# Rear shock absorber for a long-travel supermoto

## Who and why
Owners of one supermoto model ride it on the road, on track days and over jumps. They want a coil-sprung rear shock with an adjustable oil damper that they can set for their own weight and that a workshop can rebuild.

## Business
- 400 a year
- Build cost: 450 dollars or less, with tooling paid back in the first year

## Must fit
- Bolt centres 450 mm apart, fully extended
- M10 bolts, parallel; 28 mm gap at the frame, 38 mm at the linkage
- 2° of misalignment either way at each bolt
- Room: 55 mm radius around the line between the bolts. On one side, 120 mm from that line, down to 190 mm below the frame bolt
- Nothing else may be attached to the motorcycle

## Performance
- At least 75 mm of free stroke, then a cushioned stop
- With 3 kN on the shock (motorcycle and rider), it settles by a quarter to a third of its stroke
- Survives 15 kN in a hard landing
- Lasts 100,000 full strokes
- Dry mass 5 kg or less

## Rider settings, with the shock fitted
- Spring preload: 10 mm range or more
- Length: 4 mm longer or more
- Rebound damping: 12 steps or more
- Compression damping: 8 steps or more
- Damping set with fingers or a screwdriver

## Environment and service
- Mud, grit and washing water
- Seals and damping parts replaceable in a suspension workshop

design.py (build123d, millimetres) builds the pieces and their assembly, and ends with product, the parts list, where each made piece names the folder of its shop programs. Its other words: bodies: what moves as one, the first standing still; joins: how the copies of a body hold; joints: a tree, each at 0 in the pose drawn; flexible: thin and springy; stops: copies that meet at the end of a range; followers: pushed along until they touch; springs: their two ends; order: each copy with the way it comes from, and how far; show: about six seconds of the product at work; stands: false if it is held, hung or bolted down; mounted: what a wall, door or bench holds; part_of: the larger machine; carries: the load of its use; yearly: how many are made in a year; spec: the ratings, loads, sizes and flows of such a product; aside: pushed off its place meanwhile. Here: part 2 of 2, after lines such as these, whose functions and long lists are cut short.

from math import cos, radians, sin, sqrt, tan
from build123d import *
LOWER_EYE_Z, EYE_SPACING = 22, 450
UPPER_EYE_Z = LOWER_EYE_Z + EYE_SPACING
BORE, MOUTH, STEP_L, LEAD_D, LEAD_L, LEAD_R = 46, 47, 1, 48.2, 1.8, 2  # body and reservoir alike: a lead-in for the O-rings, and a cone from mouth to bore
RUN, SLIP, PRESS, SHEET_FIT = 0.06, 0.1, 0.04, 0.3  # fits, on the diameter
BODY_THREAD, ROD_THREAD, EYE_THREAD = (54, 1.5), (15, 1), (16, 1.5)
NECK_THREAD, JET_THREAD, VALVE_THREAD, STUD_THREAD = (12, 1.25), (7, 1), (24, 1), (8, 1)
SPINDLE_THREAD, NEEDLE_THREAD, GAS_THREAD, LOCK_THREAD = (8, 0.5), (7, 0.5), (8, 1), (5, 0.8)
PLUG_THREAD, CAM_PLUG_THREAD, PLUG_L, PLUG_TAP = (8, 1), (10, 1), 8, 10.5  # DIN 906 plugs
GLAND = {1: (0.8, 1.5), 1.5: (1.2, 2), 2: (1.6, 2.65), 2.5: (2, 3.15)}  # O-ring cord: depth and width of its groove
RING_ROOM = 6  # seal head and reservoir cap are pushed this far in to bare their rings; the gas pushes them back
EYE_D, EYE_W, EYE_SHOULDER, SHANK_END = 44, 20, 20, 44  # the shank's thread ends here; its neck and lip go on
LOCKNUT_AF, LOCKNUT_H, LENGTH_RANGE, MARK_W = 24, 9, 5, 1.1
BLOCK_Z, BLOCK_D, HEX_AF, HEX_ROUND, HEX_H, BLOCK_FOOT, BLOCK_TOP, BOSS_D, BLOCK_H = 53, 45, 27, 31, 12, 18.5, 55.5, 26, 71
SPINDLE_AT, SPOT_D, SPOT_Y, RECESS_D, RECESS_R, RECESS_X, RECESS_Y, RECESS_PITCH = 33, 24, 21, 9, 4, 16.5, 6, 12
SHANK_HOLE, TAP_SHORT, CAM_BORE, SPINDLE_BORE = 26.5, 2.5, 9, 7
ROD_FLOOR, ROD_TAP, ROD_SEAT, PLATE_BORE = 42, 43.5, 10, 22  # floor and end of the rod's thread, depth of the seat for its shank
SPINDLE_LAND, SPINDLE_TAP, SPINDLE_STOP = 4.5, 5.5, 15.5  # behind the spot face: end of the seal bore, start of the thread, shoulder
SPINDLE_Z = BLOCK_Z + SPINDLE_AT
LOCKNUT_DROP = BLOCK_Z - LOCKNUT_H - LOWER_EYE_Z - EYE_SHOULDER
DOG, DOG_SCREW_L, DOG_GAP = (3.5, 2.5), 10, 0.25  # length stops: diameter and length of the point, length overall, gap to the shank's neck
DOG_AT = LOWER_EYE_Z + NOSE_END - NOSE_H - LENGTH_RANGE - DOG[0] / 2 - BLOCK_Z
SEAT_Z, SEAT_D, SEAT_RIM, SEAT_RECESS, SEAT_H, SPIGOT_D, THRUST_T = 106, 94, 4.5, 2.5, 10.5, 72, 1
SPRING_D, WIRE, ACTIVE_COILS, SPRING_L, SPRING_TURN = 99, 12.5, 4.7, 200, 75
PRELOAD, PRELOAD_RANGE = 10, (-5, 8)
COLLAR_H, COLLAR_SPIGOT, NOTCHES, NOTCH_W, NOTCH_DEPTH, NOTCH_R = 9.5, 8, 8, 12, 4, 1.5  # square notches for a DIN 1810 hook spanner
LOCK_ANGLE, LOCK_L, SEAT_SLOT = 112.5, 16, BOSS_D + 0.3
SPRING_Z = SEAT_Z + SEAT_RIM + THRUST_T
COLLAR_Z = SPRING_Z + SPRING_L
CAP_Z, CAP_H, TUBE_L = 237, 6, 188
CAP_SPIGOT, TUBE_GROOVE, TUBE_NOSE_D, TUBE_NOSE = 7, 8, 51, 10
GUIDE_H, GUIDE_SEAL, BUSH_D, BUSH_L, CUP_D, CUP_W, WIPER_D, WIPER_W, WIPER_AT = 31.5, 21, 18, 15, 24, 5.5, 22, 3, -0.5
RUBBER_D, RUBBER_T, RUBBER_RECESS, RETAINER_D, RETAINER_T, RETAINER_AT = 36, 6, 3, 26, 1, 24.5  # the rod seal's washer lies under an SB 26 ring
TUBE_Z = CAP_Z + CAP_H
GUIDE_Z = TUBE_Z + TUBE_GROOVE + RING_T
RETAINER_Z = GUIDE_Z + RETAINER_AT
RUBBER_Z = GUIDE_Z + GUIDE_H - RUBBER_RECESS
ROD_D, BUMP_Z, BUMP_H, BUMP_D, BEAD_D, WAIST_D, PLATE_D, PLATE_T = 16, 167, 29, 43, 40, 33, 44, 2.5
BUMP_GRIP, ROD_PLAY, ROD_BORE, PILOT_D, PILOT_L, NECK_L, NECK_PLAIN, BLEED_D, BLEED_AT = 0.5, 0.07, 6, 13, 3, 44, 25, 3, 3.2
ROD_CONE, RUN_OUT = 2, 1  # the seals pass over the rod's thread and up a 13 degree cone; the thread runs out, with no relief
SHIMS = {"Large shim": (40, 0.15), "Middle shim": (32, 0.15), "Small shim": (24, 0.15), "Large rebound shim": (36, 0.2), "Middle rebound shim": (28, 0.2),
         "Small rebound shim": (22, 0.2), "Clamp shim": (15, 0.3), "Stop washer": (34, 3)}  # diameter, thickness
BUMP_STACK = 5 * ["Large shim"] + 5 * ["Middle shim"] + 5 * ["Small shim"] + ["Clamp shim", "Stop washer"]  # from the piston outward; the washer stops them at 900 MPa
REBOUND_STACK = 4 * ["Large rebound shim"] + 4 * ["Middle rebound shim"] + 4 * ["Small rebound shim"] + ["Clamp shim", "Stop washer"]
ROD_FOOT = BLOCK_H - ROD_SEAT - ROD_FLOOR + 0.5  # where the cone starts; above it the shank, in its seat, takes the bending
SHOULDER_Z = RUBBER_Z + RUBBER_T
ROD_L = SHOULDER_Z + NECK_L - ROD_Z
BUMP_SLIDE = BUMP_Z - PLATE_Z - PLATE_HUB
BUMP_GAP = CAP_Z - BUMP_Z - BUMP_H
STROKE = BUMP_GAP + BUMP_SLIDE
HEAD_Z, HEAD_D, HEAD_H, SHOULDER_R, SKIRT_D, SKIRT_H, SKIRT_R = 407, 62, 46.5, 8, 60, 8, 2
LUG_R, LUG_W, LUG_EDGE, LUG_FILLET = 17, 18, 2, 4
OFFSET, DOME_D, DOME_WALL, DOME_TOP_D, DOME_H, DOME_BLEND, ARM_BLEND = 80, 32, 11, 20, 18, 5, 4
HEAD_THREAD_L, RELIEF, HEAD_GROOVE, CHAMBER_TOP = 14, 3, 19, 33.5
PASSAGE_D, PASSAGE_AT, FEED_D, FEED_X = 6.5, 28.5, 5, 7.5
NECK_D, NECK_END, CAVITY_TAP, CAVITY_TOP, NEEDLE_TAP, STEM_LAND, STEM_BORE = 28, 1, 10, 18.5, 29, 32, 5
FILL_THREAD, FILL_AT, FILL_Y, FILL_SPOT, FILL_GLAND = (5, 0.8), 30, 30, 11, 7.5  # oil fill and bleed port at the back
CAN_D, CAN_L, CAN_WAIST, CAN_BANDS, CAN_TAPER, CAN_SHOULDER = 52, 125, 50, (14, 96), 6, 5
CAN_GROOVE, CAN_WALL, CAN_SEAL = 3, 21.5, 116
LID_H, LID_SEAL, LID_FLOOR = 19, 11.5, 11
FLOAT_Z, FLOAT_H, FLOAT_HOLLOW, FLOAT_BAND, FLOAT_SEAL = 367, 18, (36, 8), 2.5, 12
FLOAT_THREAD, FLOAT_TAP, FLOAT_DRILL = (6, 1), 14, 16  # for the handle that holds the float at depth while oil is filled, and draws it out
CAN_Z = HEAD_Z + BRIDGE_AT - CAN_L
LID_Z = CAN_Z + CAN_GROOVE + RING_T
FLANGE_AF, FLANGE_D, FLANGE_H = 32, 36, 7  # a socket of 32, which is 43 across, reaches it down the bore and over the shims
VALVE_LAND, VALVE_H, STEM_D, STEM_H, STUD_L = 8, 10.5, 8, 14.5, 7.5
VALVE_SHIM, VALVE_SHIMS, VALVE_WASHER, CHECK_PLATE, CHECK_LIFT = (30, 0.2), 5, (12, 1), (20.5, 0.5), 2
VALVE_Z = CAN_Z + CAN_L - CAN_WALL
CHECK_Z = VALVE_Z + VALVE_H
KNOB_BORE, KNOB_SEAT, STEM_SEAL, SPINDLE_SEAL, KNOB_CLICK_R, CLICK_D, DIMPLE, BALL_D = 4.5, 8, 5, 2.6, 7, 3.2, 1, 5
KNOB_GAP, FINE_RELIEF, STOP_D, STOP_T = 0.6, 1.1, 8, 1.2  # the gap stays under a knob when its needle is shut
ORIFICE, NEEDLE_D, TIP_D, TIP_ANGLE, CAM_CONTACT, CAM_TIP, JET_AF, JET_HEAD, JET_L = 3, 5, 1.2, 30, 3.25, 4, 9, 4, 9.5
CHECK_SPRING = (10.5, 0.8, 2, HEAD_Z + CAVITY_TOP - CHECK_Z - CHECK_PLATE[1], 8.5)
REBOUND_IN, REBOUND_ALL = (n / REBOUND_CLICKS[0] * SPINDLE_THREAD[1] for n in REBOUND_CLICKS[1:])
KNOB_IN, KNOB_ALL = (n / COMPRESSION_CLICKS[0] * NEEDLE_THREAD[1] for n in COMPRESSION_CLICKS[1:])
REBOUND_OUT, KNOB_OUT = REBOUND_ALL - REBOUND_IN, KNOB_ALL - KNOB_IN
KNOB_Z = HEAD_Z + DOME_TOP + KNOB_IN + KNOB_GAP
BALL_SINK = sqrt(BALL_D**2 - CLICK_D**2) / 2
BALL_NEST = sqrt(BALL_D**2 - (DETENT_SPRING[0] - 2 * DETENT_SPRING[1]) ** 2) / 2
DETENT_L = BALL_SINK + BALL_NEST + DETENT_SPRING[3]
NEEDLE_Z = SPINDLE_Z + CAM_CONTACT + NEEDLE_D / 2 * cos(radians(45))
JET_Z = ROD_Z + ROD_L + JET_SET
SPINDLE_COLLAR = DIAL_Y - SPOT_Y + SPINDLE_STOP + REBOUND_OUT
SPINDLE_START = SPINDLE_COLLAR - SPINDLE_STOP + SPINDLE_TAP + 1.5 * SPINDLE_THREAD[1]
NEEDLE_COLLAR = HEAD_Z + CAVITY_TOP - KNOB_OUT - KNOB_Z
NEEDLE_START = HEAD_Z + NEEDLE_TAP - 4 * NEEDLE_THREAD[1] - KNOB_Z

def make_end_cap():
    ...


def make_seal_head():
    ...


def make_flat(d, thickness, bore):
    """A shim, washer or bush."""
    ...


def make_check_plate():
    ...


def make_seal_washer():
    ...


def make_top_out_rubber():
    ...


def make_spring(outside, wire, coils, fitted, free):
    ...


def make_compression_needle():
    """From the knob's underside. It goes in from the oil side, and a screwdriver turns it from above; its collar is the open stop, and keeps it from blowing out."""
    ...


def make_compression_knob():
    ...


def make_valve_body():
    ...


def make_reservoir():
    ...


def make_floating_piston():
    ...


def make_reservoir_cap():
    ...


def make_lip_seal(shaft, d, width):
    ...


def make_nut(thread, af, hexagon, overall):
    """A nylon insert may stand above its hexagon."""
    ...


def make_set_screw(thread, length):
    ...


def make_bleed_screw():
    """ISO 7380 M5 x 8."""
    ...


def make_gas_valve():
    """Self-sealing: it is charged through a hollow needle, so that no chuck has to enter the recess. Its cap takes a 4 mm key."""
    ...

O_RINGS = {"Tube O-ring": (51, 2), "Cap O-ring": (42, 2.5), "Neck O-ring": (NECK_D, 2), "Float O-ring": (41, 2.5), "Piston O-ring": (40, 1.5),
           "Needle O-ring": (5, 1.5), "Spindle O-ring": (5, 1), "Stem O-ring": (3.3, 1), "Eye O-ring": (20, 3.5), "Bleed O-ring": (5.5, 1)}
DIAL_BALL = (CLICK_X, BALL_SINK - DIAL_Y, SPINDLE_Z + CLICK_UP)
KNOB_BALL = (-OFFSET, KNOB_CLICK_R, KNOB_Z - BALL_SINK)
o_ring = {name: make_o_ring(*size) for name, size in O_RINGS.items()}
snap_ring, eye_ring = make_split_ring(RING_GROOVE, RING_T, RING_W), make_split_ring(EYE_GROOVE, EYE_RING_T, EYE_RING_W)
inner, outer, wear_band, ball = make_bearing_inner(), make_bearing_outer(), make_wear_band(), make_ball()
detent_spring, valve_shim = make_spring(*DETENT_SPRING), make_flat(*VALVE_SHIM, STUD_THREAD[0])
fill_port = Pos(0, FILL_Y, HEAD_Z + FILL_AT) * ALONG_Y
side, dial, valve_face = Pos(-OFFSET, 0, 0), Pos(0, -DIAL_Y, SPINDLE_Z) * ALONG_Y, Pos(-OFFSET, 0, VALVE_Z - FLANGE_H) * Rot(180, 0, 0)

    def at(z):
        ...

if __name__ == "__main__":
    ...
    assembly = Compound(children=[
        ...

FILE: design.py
        at(COLLAR_Z + COLLAR_H / 2) * Rot(0, 0, LOCK_ANGLE) * Rot(0, 90, 0) * at(BODY_THREAD[0] / 2 + LOCK_L) * make_set_screw(LOCK_THREAD, LOCK_L),  # Lock screw-1
        at(CAP_Z) * make_end_cap(),  # End cap-1
        at(TUBE_Z + TUBE_GROOVE) * snap_ring,  # Snap ring-1

        at(GUIDE_Z) * make_seal_head(),  # Seal head-1
        at(GUIDE_Z + GUIDE_SEAL + GLAND[2.5][1] / 2) * o_ring["Cap O-ring"],  # Cap O-ring-1

        at(GUIDE_Z + WIPER_AT + WIPER_W) * Rot(180, 0, 0) * make_lip_seal(ROD_D, WIPER_D, WIPER_W),  # Wiper-1
        at(RETAINER_Z - CUP_W) * make_lip_seal(ROD_D, CUP_D, CUP_W - 0.5),  # Rod seal-1
        at(RETAINER_Z - CUP_W - BUSH_L) * make_flat(BUSH_D + PRESS, BUSH_L, ROD_D),  # Guide bush-1
        at(RETAINER_Z) * make_seal_washer(),  # Seal washer-1
        at(RETAINER_Z + RETAINER_T) * eye_ring,  # Seal ring-1
        at(RUBBER_Z) * make_top_out_rubber(),  # Top-out rubber-1
        Pos(-OFFSET - DOME_D / 2 + 0.5, 0, HEAD_Z + PASSAGE_AT) * Rot(0, -90, 0) * make_set_screw(PLUG_THREAD, PLUG_L),  # Plug-1
        fill_port * make_bleed_screw(),  # Bleed screw-1
        fill_port * at(-GLAND[1][0] / 2) * o_ring["Bleed O-ring"],  # Bleed O-ring-1
        side * at(CAN_Z) * make_reservoir(),  # Reservoir-1
        side * at(CAN_Z + CAN_SEAL + GLAND[2][1] / 2) * o_ring["Neck O-ring"],  # Neck O-ring-1
        side * at(VALVE_Z) * make_valve_body(),  # Valve body-1
        *[valve_face * at(k * VALVE_SHIM[1]) * valve_shim for k in range(VALVE_SHIMS)],  # Valve shim
        valve_face * at(VALVE_SHIMS * VALVE_SHIM[1]) * make_flat(*VALVE_WASHER, STUD_THREAD[0]),  # Valve washer-1
        valve_face * at(VALVE_SHIMS * VALVE_SHIM[1] + VALVE_WASHER[1]) * make_nut(STUD_THREAD, 13, 4, 4),  # Valve nut-1
        side * at(CHECK_Z) * make_check_plate(),  # Check plate-1
        side * at(CHECK_Z + CHECK_PLATE[1]) * make_spring(*CHECK_SPRING),  # Check spring-1
        side * at(KNOB_Z) * make_compression_needle(),  # Compression needle-1
        side * at(KNOB_Z) * make_compression_knob(),  # Compression knob-1
        side * at(KNOB_Z - STEM_SEAL + GLAND[1][1] / 2) * o_ring["Stem O-ring"],  # Stem O-ring-1
        Pos(KNOB_BALL) * ball,  # Detent ball-2
        Pos(KNOB_BALL) * Rot(180, 0, 0) * at(BALL_NEST) * detent_spring,  # Detent spring-2
        side * at(FLOAT_Z) * make_floating_piston(),  # Floating piston-1
        side * at(FLOAT_Z + FLOAT_BAND + SLIP / 2) * wear_band,  # Wear band-2
        side * at(FLOAT_Z + FLOAT_SEAL + GLAND[2.5][1] / 2) * o_ring["Float O-ring"],  # Float O-ring-1
        side * at(LID_Z) * make_reservoir_cap(),  # Reservoir cap-1
        side * at(LID_Z + LID_SEAL + GLAND[2.5][1] / 2) * o_ring["Cap O-ring"],  # Cap O-ring-2
        side * at(LID_Z + LID_FLOOR) * make_gas_valve(),  # Gas valve-1
        side * at(CAN_Z + CAN_GROOVE) * snap_ring,  # Snap ring-2
    ])


def thread(size, start, end, male=False):
    start, end = ([0, 0, p] if isinstance(p, (int, float)) else list(p) for p in (start, end))
    return {"male": male, "d": size[0], "pitch": size[1], "from": start, "to": end}


def made(name, material, finish, *threads, **more):
    return {name: {"folder": name.lower().replace(" ", "_").replace("-", "_"), "material": material, "finish": finish, "threads": list(threads), **more}}


def damper_shim(bore, d, thickness):
    return {"bought": f"damper shim {bore} x {d} x {thickness}", "material": STRIP, "finish": "steel"}


def put(copies, way, travel, **more):
    return {"put": copies.split(", "), "from": way, "travel": travel, **more}


def group(name, first, *steps):
    return {"group": name, "steps": [{"put": first.split(", ")}, *steps]}


def bearing_steps(n):
    return [put(f"Eye ring-{2 * n}", BACK, 20), put(f"Bearing outer-{n}, Bearing inner-{n}", FRONT, 25), put(f"Eye ring-{2 * n - 1}", FRONT, 20)]


def joint(name, kind, on, moves, at, axis, span, **more):
    return {"name": name, "type": kind, "on": on, "moves": moves, "at": list(at), "axis": axis, "range": span, **more}


def turns(mm, size):
    return mm / size[1] * 360


ABOVE, BELOW, FRONT, BACK = [0, 0, 1], [0, 0, -1], [0, -1, 0], [0, 1, 0]
AL, AL_HARD, STAINLESS, NBR = "aluminium 6061-T6", "aluminium 7075-T6", "stainless steel 303", "rubber NBR"
STRIP, WET_SPRING = "spring steel", "stainless spring steel 301"
GOLD, GREY, BRIGHT = "#dcb93c anodised aluminium", "#8d8d90 anodised aluminium", "aluminium"
SEAL = {"material": NBR, "finish": "black rubber"}
LOCK_WAY = Vector(1, 0).rotate(Axis.Z, LOCK_ANGLE)
LEAVES = BUMP_STACK + REBOUND_STACK
LEAF_COPIES = [f"{name}-{LEAVES[:k + 1].count(name)}" for k, name in enumerate(LEAVES)]
LID = ["Reservoir cap-1", "Cap O-ring-2", "Gas valve-1"]
VALVE_LEAVES = [f"Valve shim-{k + 1}" for k in range(VALVE_SHIMS)]
FLOAT_TRAVEL = STROKE * (ROD_D / BORE) ** 2
FLOAT_RANGE = [FLOAT_Z + FLOAT_H - (VALVE_Z - FLANGE_H - STUD_L), FLOAT_Z - LID_Z - LID_H]
REBOUND_RANGE = [turns(-REBOUND_OUT, SPINDLE_THREAD), turns(REBOUND_IN, SPINDLE_THREAD)]
KNOB_RANGE = [turns(-KNOB_OUT, NEEDLE_THREAD), turns(KNOB_IN, NEEDLE_THREAD)]
PIVOT_RANGE = {"tilt": [-3, 3], "lean": [-3, 3], "turn": [-180, 180]}  # as far as the seals follow

product = {
    "name": "Coilover rear shock with piggyback reservoir",
    "yearly": 400,

    "pieces": {
        **made("Head", AL, GREY, thread(BODY_THREAD, 0, HEAD_THREAD_L), thread(VALVE_THREAD, (-OFFSET, 0, NECK_END), (-OFFSET, 0, NECK_END + CAVITY_TAP)),
               thread(NEEDLE_THREAD, (-OFFSET, 0, CAVITY_TOP), (-OFFSET, 0, NEEDLE_TAP)),
               thread(PLUG_THREAD, (-OFFSET - DOME_D / 2, 0, PASSAGE_AT), (PLUG_TAP - OFFSET - DOME_D / 2, 0, PASSAGE_AT)),
               thread(FILL_THREAD, (0, FILL_Y - GLAND[1][0], FILL_AT), (0, BORE / 2, FILL_AT))),
        **made("Body tube", "structural steel S355", "#3b3b3d zinc steel", thread(BODY_THREAD, 0, TUBE_L - TUBE_NOSE, True)),
        **made("End cap", AL, BRIGHT),
        **made("Seal head", AL, BRIGHT),
        **made("Seal washer", "steel DC01", "steel"),
        **made("Top-out rubber", NBR, "black rubber"),
        **made("Rod", "alloy steel 42CrMo4", "chrome", thread(ROD_THREAD, PILOT_L, ROD_FOOT - RUN_OUT, True),
               thread(NECK_THREAD, ROD_L - NECK_L + NECK_PLAIN, ROD_L, True), thread(JET_THREAD, ROD_L - JET_L - 2, ROD_L)),
        **made("Piston", AL_HARD, BRIGHT),
        **made("Stop washer", "steel C45", "steel"),
        **made("Jet", "brass C360", "brass", thread(JET_THREAD, -JET_L, -2, True)),
        **made("Rebound needle", "hardened shaft steel", "steel"),
        **made("Bump washer", AL_HARD, BRIGHT),
        **made("Bump stop", "foam", "black rubber"),  # microcellular polyurethane
        **made("Block", AL_HARD, BRIGHT, thread(EYE_THREAD, 0, SHANK_HOLE - TAP_SHORT), thread(ROD_THREAD, ROD_TAP, BLOCK_H - ROD_SEAT),
               thread(SPINDLE_THREAD, (0, SPINDLE_STOP - SPOT_Y, SPINDLE_AT), (0, SPINDLE_TAP - SPOT_Y, SPINDLE_AT)),
               thread(CAM_PLUG_THREAD, (0, BLOCK_D / 2, SPINDLE_AT), (0, BLOCK_D / 2 - PLUG_TAP, SPINDLE_AT)),
               *[thread(LOCK_THREAD, (0, side * HEX_ROUND / 2, DOG_AT), (0, side * EYE_THREAD[0] / 2, DOG_AT)) for side in (1, -1)]),
        **made("Rebound spindle", STAINLESS, "stainless steel", thread(SPINDLE_THREAD, SPINDLE_START, SPINDLE_COLLAR - FINE_RELIEF, True)),
        **made("Rebound knob", AL, GOLD),
        **made("Detent spring", WET_SPRING, "stainless steel"),
        **made("Spring seat", AL_HARD, GOLD),
        **made("Thrust washer", "acetal (POM)", "black plastic"),
        **made("Spring", STRIP, "#86aee8 paint"),  # chrome-silicon wire SAE 9254 of 2050 MPa, ends ground, shot peened and preset
        **made("Collar", AL, GOLD, thread(BODY_THREAD, -COLLAR_SPIGOT, COLLAR_H),
               thread(LOCK_THREAD, LOCK_WAY * BODY_THREAD[0] / 2 + (0, 0, COLLAR_H / 2), LOCK_WAY * SEAT_D / 2 + (0, 0, COLLAR_H / 2))),
        **made("Locknut", AL_HARD, GOLD, thread(EYE_THREAD, 0, LOCKNUT_H)),
        **made("Lower eye", AL_HARD, BRIGHT, thread(EYE_THREAD, EYE_SHOULDER + RELIEF, SHANK_END, True)),
        **made("Lower spacer", AL_HARD, BRIGHT),
        **made("Upper spacer", AL_HARD, BRIGHT),
        **made("Reservoir", AL, GREY),
        **made("Reservoir cap", AL, GOLD, thread(GAS_THREAD, LID_FLOOR, LID_H)),
        **made("Floating piston", AL, BRIGHT, thread(FLOAT_THREAD, FLOAT_HOLLOW[1], FLOAT_TAP)),
        **made("Valve body", AL_HARD, BRIGHT, thread(VALVE_THREAD, 2, VALVE_LAND, True), thread(STUD_THREAD, -FLANGE_H - STUD_L, -FLANGE_H - 1.5, True)),
        **made("Check plate", STRIP, "steel"),
        **made("Check spring", STRIP, "steel"),
        **made("Compression needle", STAINLESS, "stainless steel", thread(NEEDLE_THREAD, NEEDLE_START, NEEDLE_COLLAR + FINE_RELIEF, True)),
        **made("Compression knob", AL, GOLD),
        **{name: {"bought": f"ORING {bore}x{cord}", **SEAL} for name, (bore, cord) in O_RINGS.items()},
        **{name: damper_shim(NECK_THREAD[0], *size) for name, size in SHIMS.items() if name != "Stop washer"},
        "Valve shim": damper_shim(STUD_THREAD[0], *VALVE_SHIM),
        "Valve washer": damper_shim(STUD_THREAD[0], *VALVE_WASHER),
        "Rod seal": {"bought": "rod seal, U-cup 16 x 24 x 5", **SEAL},
        "Wear band": {"bought": "step-cut PTFE piston band 46 x 43 x 6", "material": "PTFE", "finish": "#6b5a45 plastic", "flexible": True},
        "Wiper": {"bought": "rod wiper 16 x 22 x 3", **SEAL},
        "Dust seal": {"bought": "lip seal 28 x 37 x 4", **SEAL},
        "Guide bush": {"bought": "PTFE-lined plain bush 16 x 18 x 15", "material": "steel", "finish": "steel"},
        "Bearing outer": {"bought": "spherical plain bearing GE15, PTFE-lined", "material": "steel", "finish": "steel"},
        "Bearing inner": {"bought": "spherical plain bearing GE15, PTFE-lined", "material": "steel", "finish": "steel"},
        "Snap ring": {"bought": "snap ring for bores SB 47, stainless", "material": WET_SPRING, "finish": "stainless steel", "flexible": True},
        **{name: {"bought": "snap ring for bores SB 26", "material": STRIP, "finish": "steel", "flexible": True} for name in ("Eye ring", "Seal ring")},
        "Detent ball": {"bought": f"BALL {BALL_D}", "material": "stainless steel", "finish": "stainless steel"},
        "Piston nut": {"bought": "ISO10511 M12x1.25"},
        "Valve nut": {"bought": "ISO4035 M8x1"},
        "Bleed screw": {"bought": "ISO7380 M5x8", "material": "stainless steel", "finish": "stainless steel"},
        "Length stop": {"bought": "dog-point set screw ISO 4028 M5 x 10, 45H", "material": "steel", "finish": "zinc steel", "threads": [thread(LOCK_THREAD, 0, DOG[1] - DOG_SCREW_L, True)]},
        "Lock screw": {"bought": "nylon-tipped set screw M5 x 16", "material": "stainless steel", "finish": "stainless steel", "threads": [thread(LOCK_THREAD, 0, -LOCK_L, True)]},
        **{name: {"bought": f"taper plug DIN 906 M{size[0]} x 1, with sealant", "material": "stainless steel", "finish": "stainless steel", "threads": [thread(size, 0, -PLUG_L, True)]}
           for name, size in (("Plug", PLUG_THREAD), ("Cam plug", CAM_PLUG_THREAD))},  # their taper threads are drawn parallel
        "Gas valve": {"bought": "needle-type nitrogen filling valve M8 x 1, with seal and socket cap", "material": "brass", "finish": "brass", "threads": [thread(GAS_THREAD, 0, LID_H - LID_FLOOR, True)]},
    },
    "bodies": {
        "rod": ["Block-1", "Rod-1"],
        "body": ["Head-1", "Tube O-ring-1", "Body tube-1", "End cap-1", "Snap ring-1", "Seal head-1", "Cap O-ring-1", "Wiper-1", "Rod seal-1", "Guide bush-1",
                 "Seal washer-1", "Seal ring-1", "Top-out rubber-1", "Plug-1", "Bleed screw-1", "Bleed O-ring-1", "Reservoir-1", "Neck O-ring-1", "Valve body-1", *VALVE_LEAVES,
                 "Valve washer-1", "Valve nut-1", "Check spring-1", "Detent spring-2", "Snap ring-2", "Bearing outer-2", "Eye ring-3", "Eye ring-4"],
        "upper mount": ["Bearing inner-2", "Upper spacer-1", "Upper spacer-2", "Eye O-ring-1", "Eye O-ring-2"],
        "eye": ["Lower eye-1", "Bearing outer-1", "Eye ring-1", "Eye ring-2", "Dust seal-1", "Dust seal-2"],
        "lower mount": ["Bearing inner-1", "Lower spacer-1", "Lower spacer-2"],
        "locknut": ["Locknut-1"],
        "collar": ["Collar-1", "Lock screw-1"],
        "bump stop": ["Bump stop-1"],
        "float": ["Floating piston-1", "Wear band-2", "Float O-ring-1"],
        "lid": LID,
        "check plate": ["Check plate-1"],
        "rebound knob": ["Rebound spindle-1", "Rebound knob-1", "Spindle O-ring-1"],
        "rebound needle": ["Rebound needle-1"],
        "rebound ball": ["Detent ball-1"],
        "compression knob": ["Compression needle-1", "Compression knob-1", "Stem O-ring-1"],
        "compression ball": ["Detent ball-2"],
    },
    "joins": [[a, b, "press"] for a, b in (
        ("End cap-1", "Body tube-1"), ("Guide bush-1", "Seal head-1"), ("Wiper-1", "Seal head-1"), ("Top-out rubber-1", "Seal head-1"), ("Bump washer-1", "Block-1"),
        ("Rebound knob-1", "Rebound spindle-1"), ("Compression knob-1", "Compression needle-1"), ("Bearing outer-1", "Lower eye-1"), ("Bearing outer-2", "Head-1"),
        ("Dust seal-1", "Lower eye-1"), ("Dust seal-2", "Lower eye-1"),
        ("Lower spacer-1", "Bearing inner-1"), ("Lower spacer-2", "Bearing inner-1"), ("Upper spacer-1", "Bearing inner-2"), ("Upper spacer-2", "Bearing inner-2"))]
    + [[a, b, "glue"] for a, b in (("Rod-1", "Block-1"), ("Jet-1", "Rod-1"), ("Body tube-1", "Head-1"), ("Valve body-1", "Head-1"), ("Valve nut-1", "Valve body-1"),
                                       ("Length stop-1", "Block-1"), ("Length stop-2", "Block-1"))],  # threadlocker in their threads

    "joints": [
        joint("stroke", "slide", "rod", "body", (0, 0, GUIDE_Z), BELOW, [0, STROKE], after={"bump stop": BUMP_SLIDE}),  # a hard landing squeezes the bump stop 20 more
        joint("bump stop", "slide", "rod", "bump stop", (0, 0, BUMP_Z), BELOW, [-BUMP_GAP, BUMP_SLIDE], holds_by=["Bump stop-1", "Rod-1"]),  # the end cap pushes it down
        joint("float", "slide", "body", "float", (-OFFSET, 0, FLOAT_Z), BELOW, FLOAT_RANGE, holds_by=["Float O-ring-1", "Reservoir-1"]),  # oil and gas move it with the stroke
        joint("lid", "slide", "body", "lid", (-OFFSET, 0, LID_Z), ABOVE, [0, RING_ROOM], holds_by=["Cap O-ring-2", "Reservoir-1"]),  # only with the gas let out
        joint("refill", "slide", "body", "check plate", (-OFFSET, 0, CHECK_Z), ABOVE, [0, CHECK_LIFT], holds_by="load"),  # as far as the fastest rebound lifts it against its spring
        joint("preload", "screw", "body", "collar", (0, 0, COLLAR_Z), BELOW, [turns(mm, BODY_THREAD) for mm in PRELOAD_RANGE],
              pitch=BODY_THREAD[1], holds_by=["Lock screw-1", "Body tube-1"]),  # the riding range ends at a limit mark; it runs on up the thread to free the spring
        joint("rebound", "screw", "rod", "rebound knob", (0, 0, SPINDLE_Z), BACK, REBOUND_RANGE, pitch=SPINDLE_THREAD[1], holds_by=["Detent ball-1", "Rebound knob-1"]),
        joint("needle", "slide", "rod", "rebound needle", (0, 0, NEEDLE_Z), ABOVE, [-REBOUND_OUT, REBOUND_IN]),
        joint("rebound click", "slide", "rod", "rebound ball", DIAL_BALL, BACK, [-0.6, 1.4]),
        joint("compression", "screw", "body", "compression knob", (-OFFSET, 0, KNOB_Z), BELOW, KNOB_RANGE, pitch=NEEDLE_THREAD[1], holds_by=["Detent ball-2", "Compression knob-1"]),
        joint("compression click", "slide", "body", "compression ball", KNOB_BALL, BELOW, [-0.6, 1.2]),
        joint("length", "screw", "rod", "eye", (0, 0, BLOCK_Z), BELOW, [0, turns(LENGTH_RANGE, EYE_THREAD)], pitch=EYE_THREAD[1], after={"locknut": 90},
              holds_by=["Locknut-1", "Block-1"]),  # the riding range ends where the shank's lip meets the length stops; a limit mark shows it
        joint("locknut", "screw", "eye", "locknut", (0, 0, BLOCK_Z), BELOW, [0, turns(LOCKNUT_DROP, EYE_THREAD)], pitch=EYE_THREAD[1]),
        joint("lower pivot", "ball", "eye", "lower mount", (0, 0, LOWER_EYE_Z), BACK, PIVOT_RANGE),
        joint("upper pivot", "ball", "body", "upper mount", (0, 0, UPPER_EYE_Z), BACK, PIVOT_RANGE),
    ],
    "stops": [
        {"joint": "stroke", "at": 0, "between": ["Top-out rubber-1", "Stop washer-1"]},
        {"joint": "stroke", "at": STROKE, "between": ["End cap-1", "Bump stop-1"]},
        {"joint": "bump stop", "at": -BUMP_GAP, "between": ["Bump stop-1", "End cap-1"]},
        {"joint": "bump stop", "at": BUMP_SLIDE, "between": ["Bump stop-1", "Bump washer-1"]},
        {"joint": "float", "at": FLOAT_RANGE[0], "between": ["Floating piston-1", "Valve body-1"]},
        {"joint": "float", "at": FLOAT_RANGE[1], "between": ["Floating piston-1", "Reservoir cap-1"]},
        {"joint": "lid", "at": 0, "between": ["Reservoir cap-1", "Snap ring-2"]},
        {"joint": "lid", "at": RING_ROOM, "between": ["Reservoir cap-1", "Reservoir-1"]},
        {"joint": "refill", "at": 0, "between": ["Check plate-1", "Valve body-1"]},
        {"joint": "rebound", "at": REBOUND_RANGE[0], "between": ["Rebound spindle-1", "Block-1"]},
        {"joint": "needle", "at": REBOUND_IN, "between": ["Rebound needle-1", "Jet-1"]},  # through the cam, this stops the knob too
        {"joint": "compression", "at": KNOB_RANGE[0], "between": ["Compression needle-1", "Head-1"]},
        {"joint": "compression", "at": KNOB_RANGE[1], "between": ["Compression needle-1", "Valve body-1"]},
        {"joint": "locknut", "at": turns(LOCKNUT_DROP, EYE_THREAD), "between": ["Locknut-1", "Lower eye-1"]},
        {"joint": "length", "at": turns(LENGTH_RANGE, EYE_THREAD), "between": ["Lower eye-1", "Length stop-1"]},
    ],
    "followers": [
        {"joint": "needle", "between": ["Rebound needle-1", "Rebound spindle-1"], "toward": -1},  # oil pressure is its spring
        {"joint": "rebound click", "between": ["Detent ball-1", "Rebound knob-1"], "toward": -1},
        {"joint": "compression click", "between": ["Detent ball-2", "Compression knob-1"], "toward": -1},
    ],
    "springs": [
        {"copy": "Spring-1", "from": ["rod", [0, 0, SPRING_Z]], "to": ["collar", [0, 0, COLLAR_Z]]},
        {"copy": "Check spring-1", "from": ["check plate", [-OFFSET, 0, CHECK_Z + CHECK_PLATE[1]]], "to": ["body", [-OFFSET, 0, HEAD_Z + CAVITY_TOP]]},
        {"copy": "Detent spring-1", "from": ["rebound ball", Vector(DIAL_BALL) + (0, BALL_NEST, 0)], "to": ["rod", Vector(DIAL_BALL) + (0, DETENT_L - BALL_SINK, 0)]},
        {"copy": "Detent spring-2", "from": ["compression ball", Vector(KNOB_BALL) - (0, 0, BALL_NEST)], "to": ["body", Vector(KNOB_BALL) - (0, 0, DETENT_L - BALL_SINK)]},
    ],
    "order": [
        {"put": ["Head-1"]}, *bearing_steps(2),
        group("front spacer", "Upper spacer-1", put("Eye O-ring-1", BACK, 15)), put("@front spacer", FRONT, 20),  # each carries its greased O-ring down the lead-in
        group("back spacer", "Upper spacer-2", put("Eye O-ring-2", FRONT, 15)), put("@back spacer", BACK, 20),
        put("Plug-1", [-1, 0, 0], 15),
        group("compression adjuster", "Compression needle-1", put("Stem O-ring-1", ABOVE, 20)), put("@compression adjuster", BELOW, 55),
        put("Detent spring-2", ABOVE, 15), put("Detent ball-2", ABOVE, 10), put("Compression knob-1", ABOVE, 15),
        group("can", "Reservoir-1", put("Neck O-ring-1", ABOVE, 15)), put("@can", BELOW, 30),
        group("valve", "Valve body-1", *[put(leaf, BELOW, 12) for leaf in VALVE_LEAVES], put("Valve washer-1", BELOW, 12), put("Valve nut-1", BELOW, 12),
              put("Check plate-1", ABOVE, 10), put("Check spring-1", ABOVE, 10)), put("@valve", BELOW, 130),
        group("separator", "Floating piston-1", put("Wear band-2", BELOW, 15), put("Float O-ring-1", ABOVE, 15)), put("@separator", BELOW, 90),
        group("piston", "Piston-1", put("Piston O-ring-1", ABOVE, 15), put("Wear band-1", ABOVE, 15)),
        group("piston rod", "Rod-1", *[put(leaf, ABOVE, 47) for leaf in reversed(LEAF_COPIES[:len(BUMP_STACK)])], put("@piston", ABOVE, 45),
              *[put(leaf, ABOVE, 25) for leaf in LEAF_COPIES[len(BUMP_STACK):]], put("Piston nut-1", ABOVE, 20)),
        group("guide", "Seal head-1", put("Guide bush-1", ABOVE, 30), put("Rod seal-1", ABOVE, 15), put("Seal washer-1", ABOVE, 10), put("Seal ring-1", ABOVE, 10),
              put("Wiper-1", BELOW, 10), put("Cap O-ring-1", ABOVE, 15), put("Top-out rubber-1", ABOVE, 10)),
        group("rebound adjuster", "Rebound spindle-1", put("Spindle O-ring-1", FRONT, 15)),
        group("rod end", "Block-1", put("Bump washer-1", ABOVE, 10), put("@rebound adjuster", BACK, 60), put("Detent spring-1", FRONT, 15), put("Detent ball-1", FRONT, 10),
              put("Rebound knob-1", FRONT, 15), put("Cam plug-1", BACK, 15)),  # the knob is pressed on until it is flush with its spindle
        group("damper", "Body tube-1", put("Collar-1", BELOW, 90), put("@piston rod", BELOW, 95), put("@guide", BELOW, 200),
              put("Snap ring-1", BELOW, 165), put("End cap-1", BELOW, 165), put("Bump stop-1", BELOW, 110), put("Needle O-ring-1", BELOW, 15), put("@rod end", BELOW, 40),
              put("Rebound needle-1", ABOVE, 350), put("Jet-1", ABOVE, 115)),  # with the knob 15 clicks in from open, the jet is screwed down until it meets the needle
        put("Tube O-ring-1", BELOW, 30), put("@damper", BELOW, 30),
        put("Bleed O-ring-1", BACK, 10), put("Bleed screw-1", BACK, 15),  # before it, air is drawn out and oil pumped in at its port, while a handle holds the float at depth
        group("gas end", "Reservoir cap-1", put("Cap O-ring-2", ABOVE, 15), put("Gas valve-1", BELOW, 30)), put("@gas end", BELOW, 30),
        put("Snap ring-2", BELOW, 12, aside={copy: [0, 0, RING_ROOM - 1] for copy in LID}),  # then the gas is charged to 12 bar; neither oil nor gas is a piece
        put("Spring-1", BELOW, 265), put("Thrust washer-1", BELOW, 65),
        {"put": ["Spring seat-1"], "path": [[0, 0, 3], [0, -100, 0]], "aside": {"Thrust washer-1": [0, 0, 10]}},  # collar and spring are backed off with it
        put("Lock screw-1", list(LOCK_WAY), 25),
        group("lower eye", "Lower eye-1", *bearing_steps(1), put("Dust seal-1", FRONT, 15), put("Dust seal-2", BACK, 15),
              put("Lower spacer-1", FRONT, 20), put("Lower spacer-2", BACK, 20), put("Locknut-1", ABOVE, 35)), put("@lower eye", BELOW, 30),
        put("Length stop-1", FRONT, 15), put("Length stop-2", BACK, 15),  # each is turned in to the shank's neck, then backed off a third of a turn
    ],
    "show": [
        {"move": {"stroke": BUMP_GAP, "float": FLOAT_TRAVEL * BUMP_GAP / STROKE}, "seconds": 0.7, "steady": True},
        {"move": {"stroke": STROKE, "bump stop": BUMP_SLIDE, "float": FLOAT_TRAVEL}, "seconds": 0.8, "steady": True},
        {"move": {"refill": CHECK_LIFT}, "seconds": 0.1},
        {"move": {"stroke": 0, "float": 0}, "seconds": 1.6},
        {"move": {"refill": 0}, "seconds": 0.1},
        {"move": {"rebound": 360, "compression": 216}, "seconds": 1.4},
        {"move": {"preload": 720}, "seconds": 1.5},
    ],
    "carries": [{"on": ["Upper spacer-1", "Upper spacer-2"], "newtons": 3000}],  # motorcycle and rider, at rest

    "spec": {
        "size": [OFFSET + (CAN_D + SPRING_D) / 2, SPRING_D, UPPER_EYE_Z + LUG_R],
        "grams": 4500,
        "loads": [{"on": "Spring seat-1", "newtons": 10000, "way": BELOW}, {"on": "Bump washer-1", "newtons": 7000, "way": BELOW}, {"on": "Block-1", "newtons": 15000, "way": BELOW},
                  {"in": "Body tube-1", "bar": 75}, {"in": "Reservoir-1", "bar": 40}],
        "flows": [{"of": "oil", "bar": 12, "in": [0, 0, HEAD_Z], "out": [-OFFSET + 20, 0, FLOAT_Z + FLOAT_H + 5], "open": {"compression": KNOB_RANGE[0]}, "shut": {"compression": KNOB_RANGE[1]}},
                  {"of": "oil", "bar": 12, "in": [ROD_D / 2 + 1.5, 0, SHOULDER_Z - BLEED_AT], "out": [0, 0, JET_Z + 20], "open": {"rebound": REBOUND_RANGE[0]}, "shut": {"rebound": REBOUND_RANGE[1]}}],
    },
    "stands": False,
    "part_of": "motorcycle",
    "mounted": ["Lower spacer-1", "Lower spacer-2"],  # the upper pair is bolted to the frame likewise
}
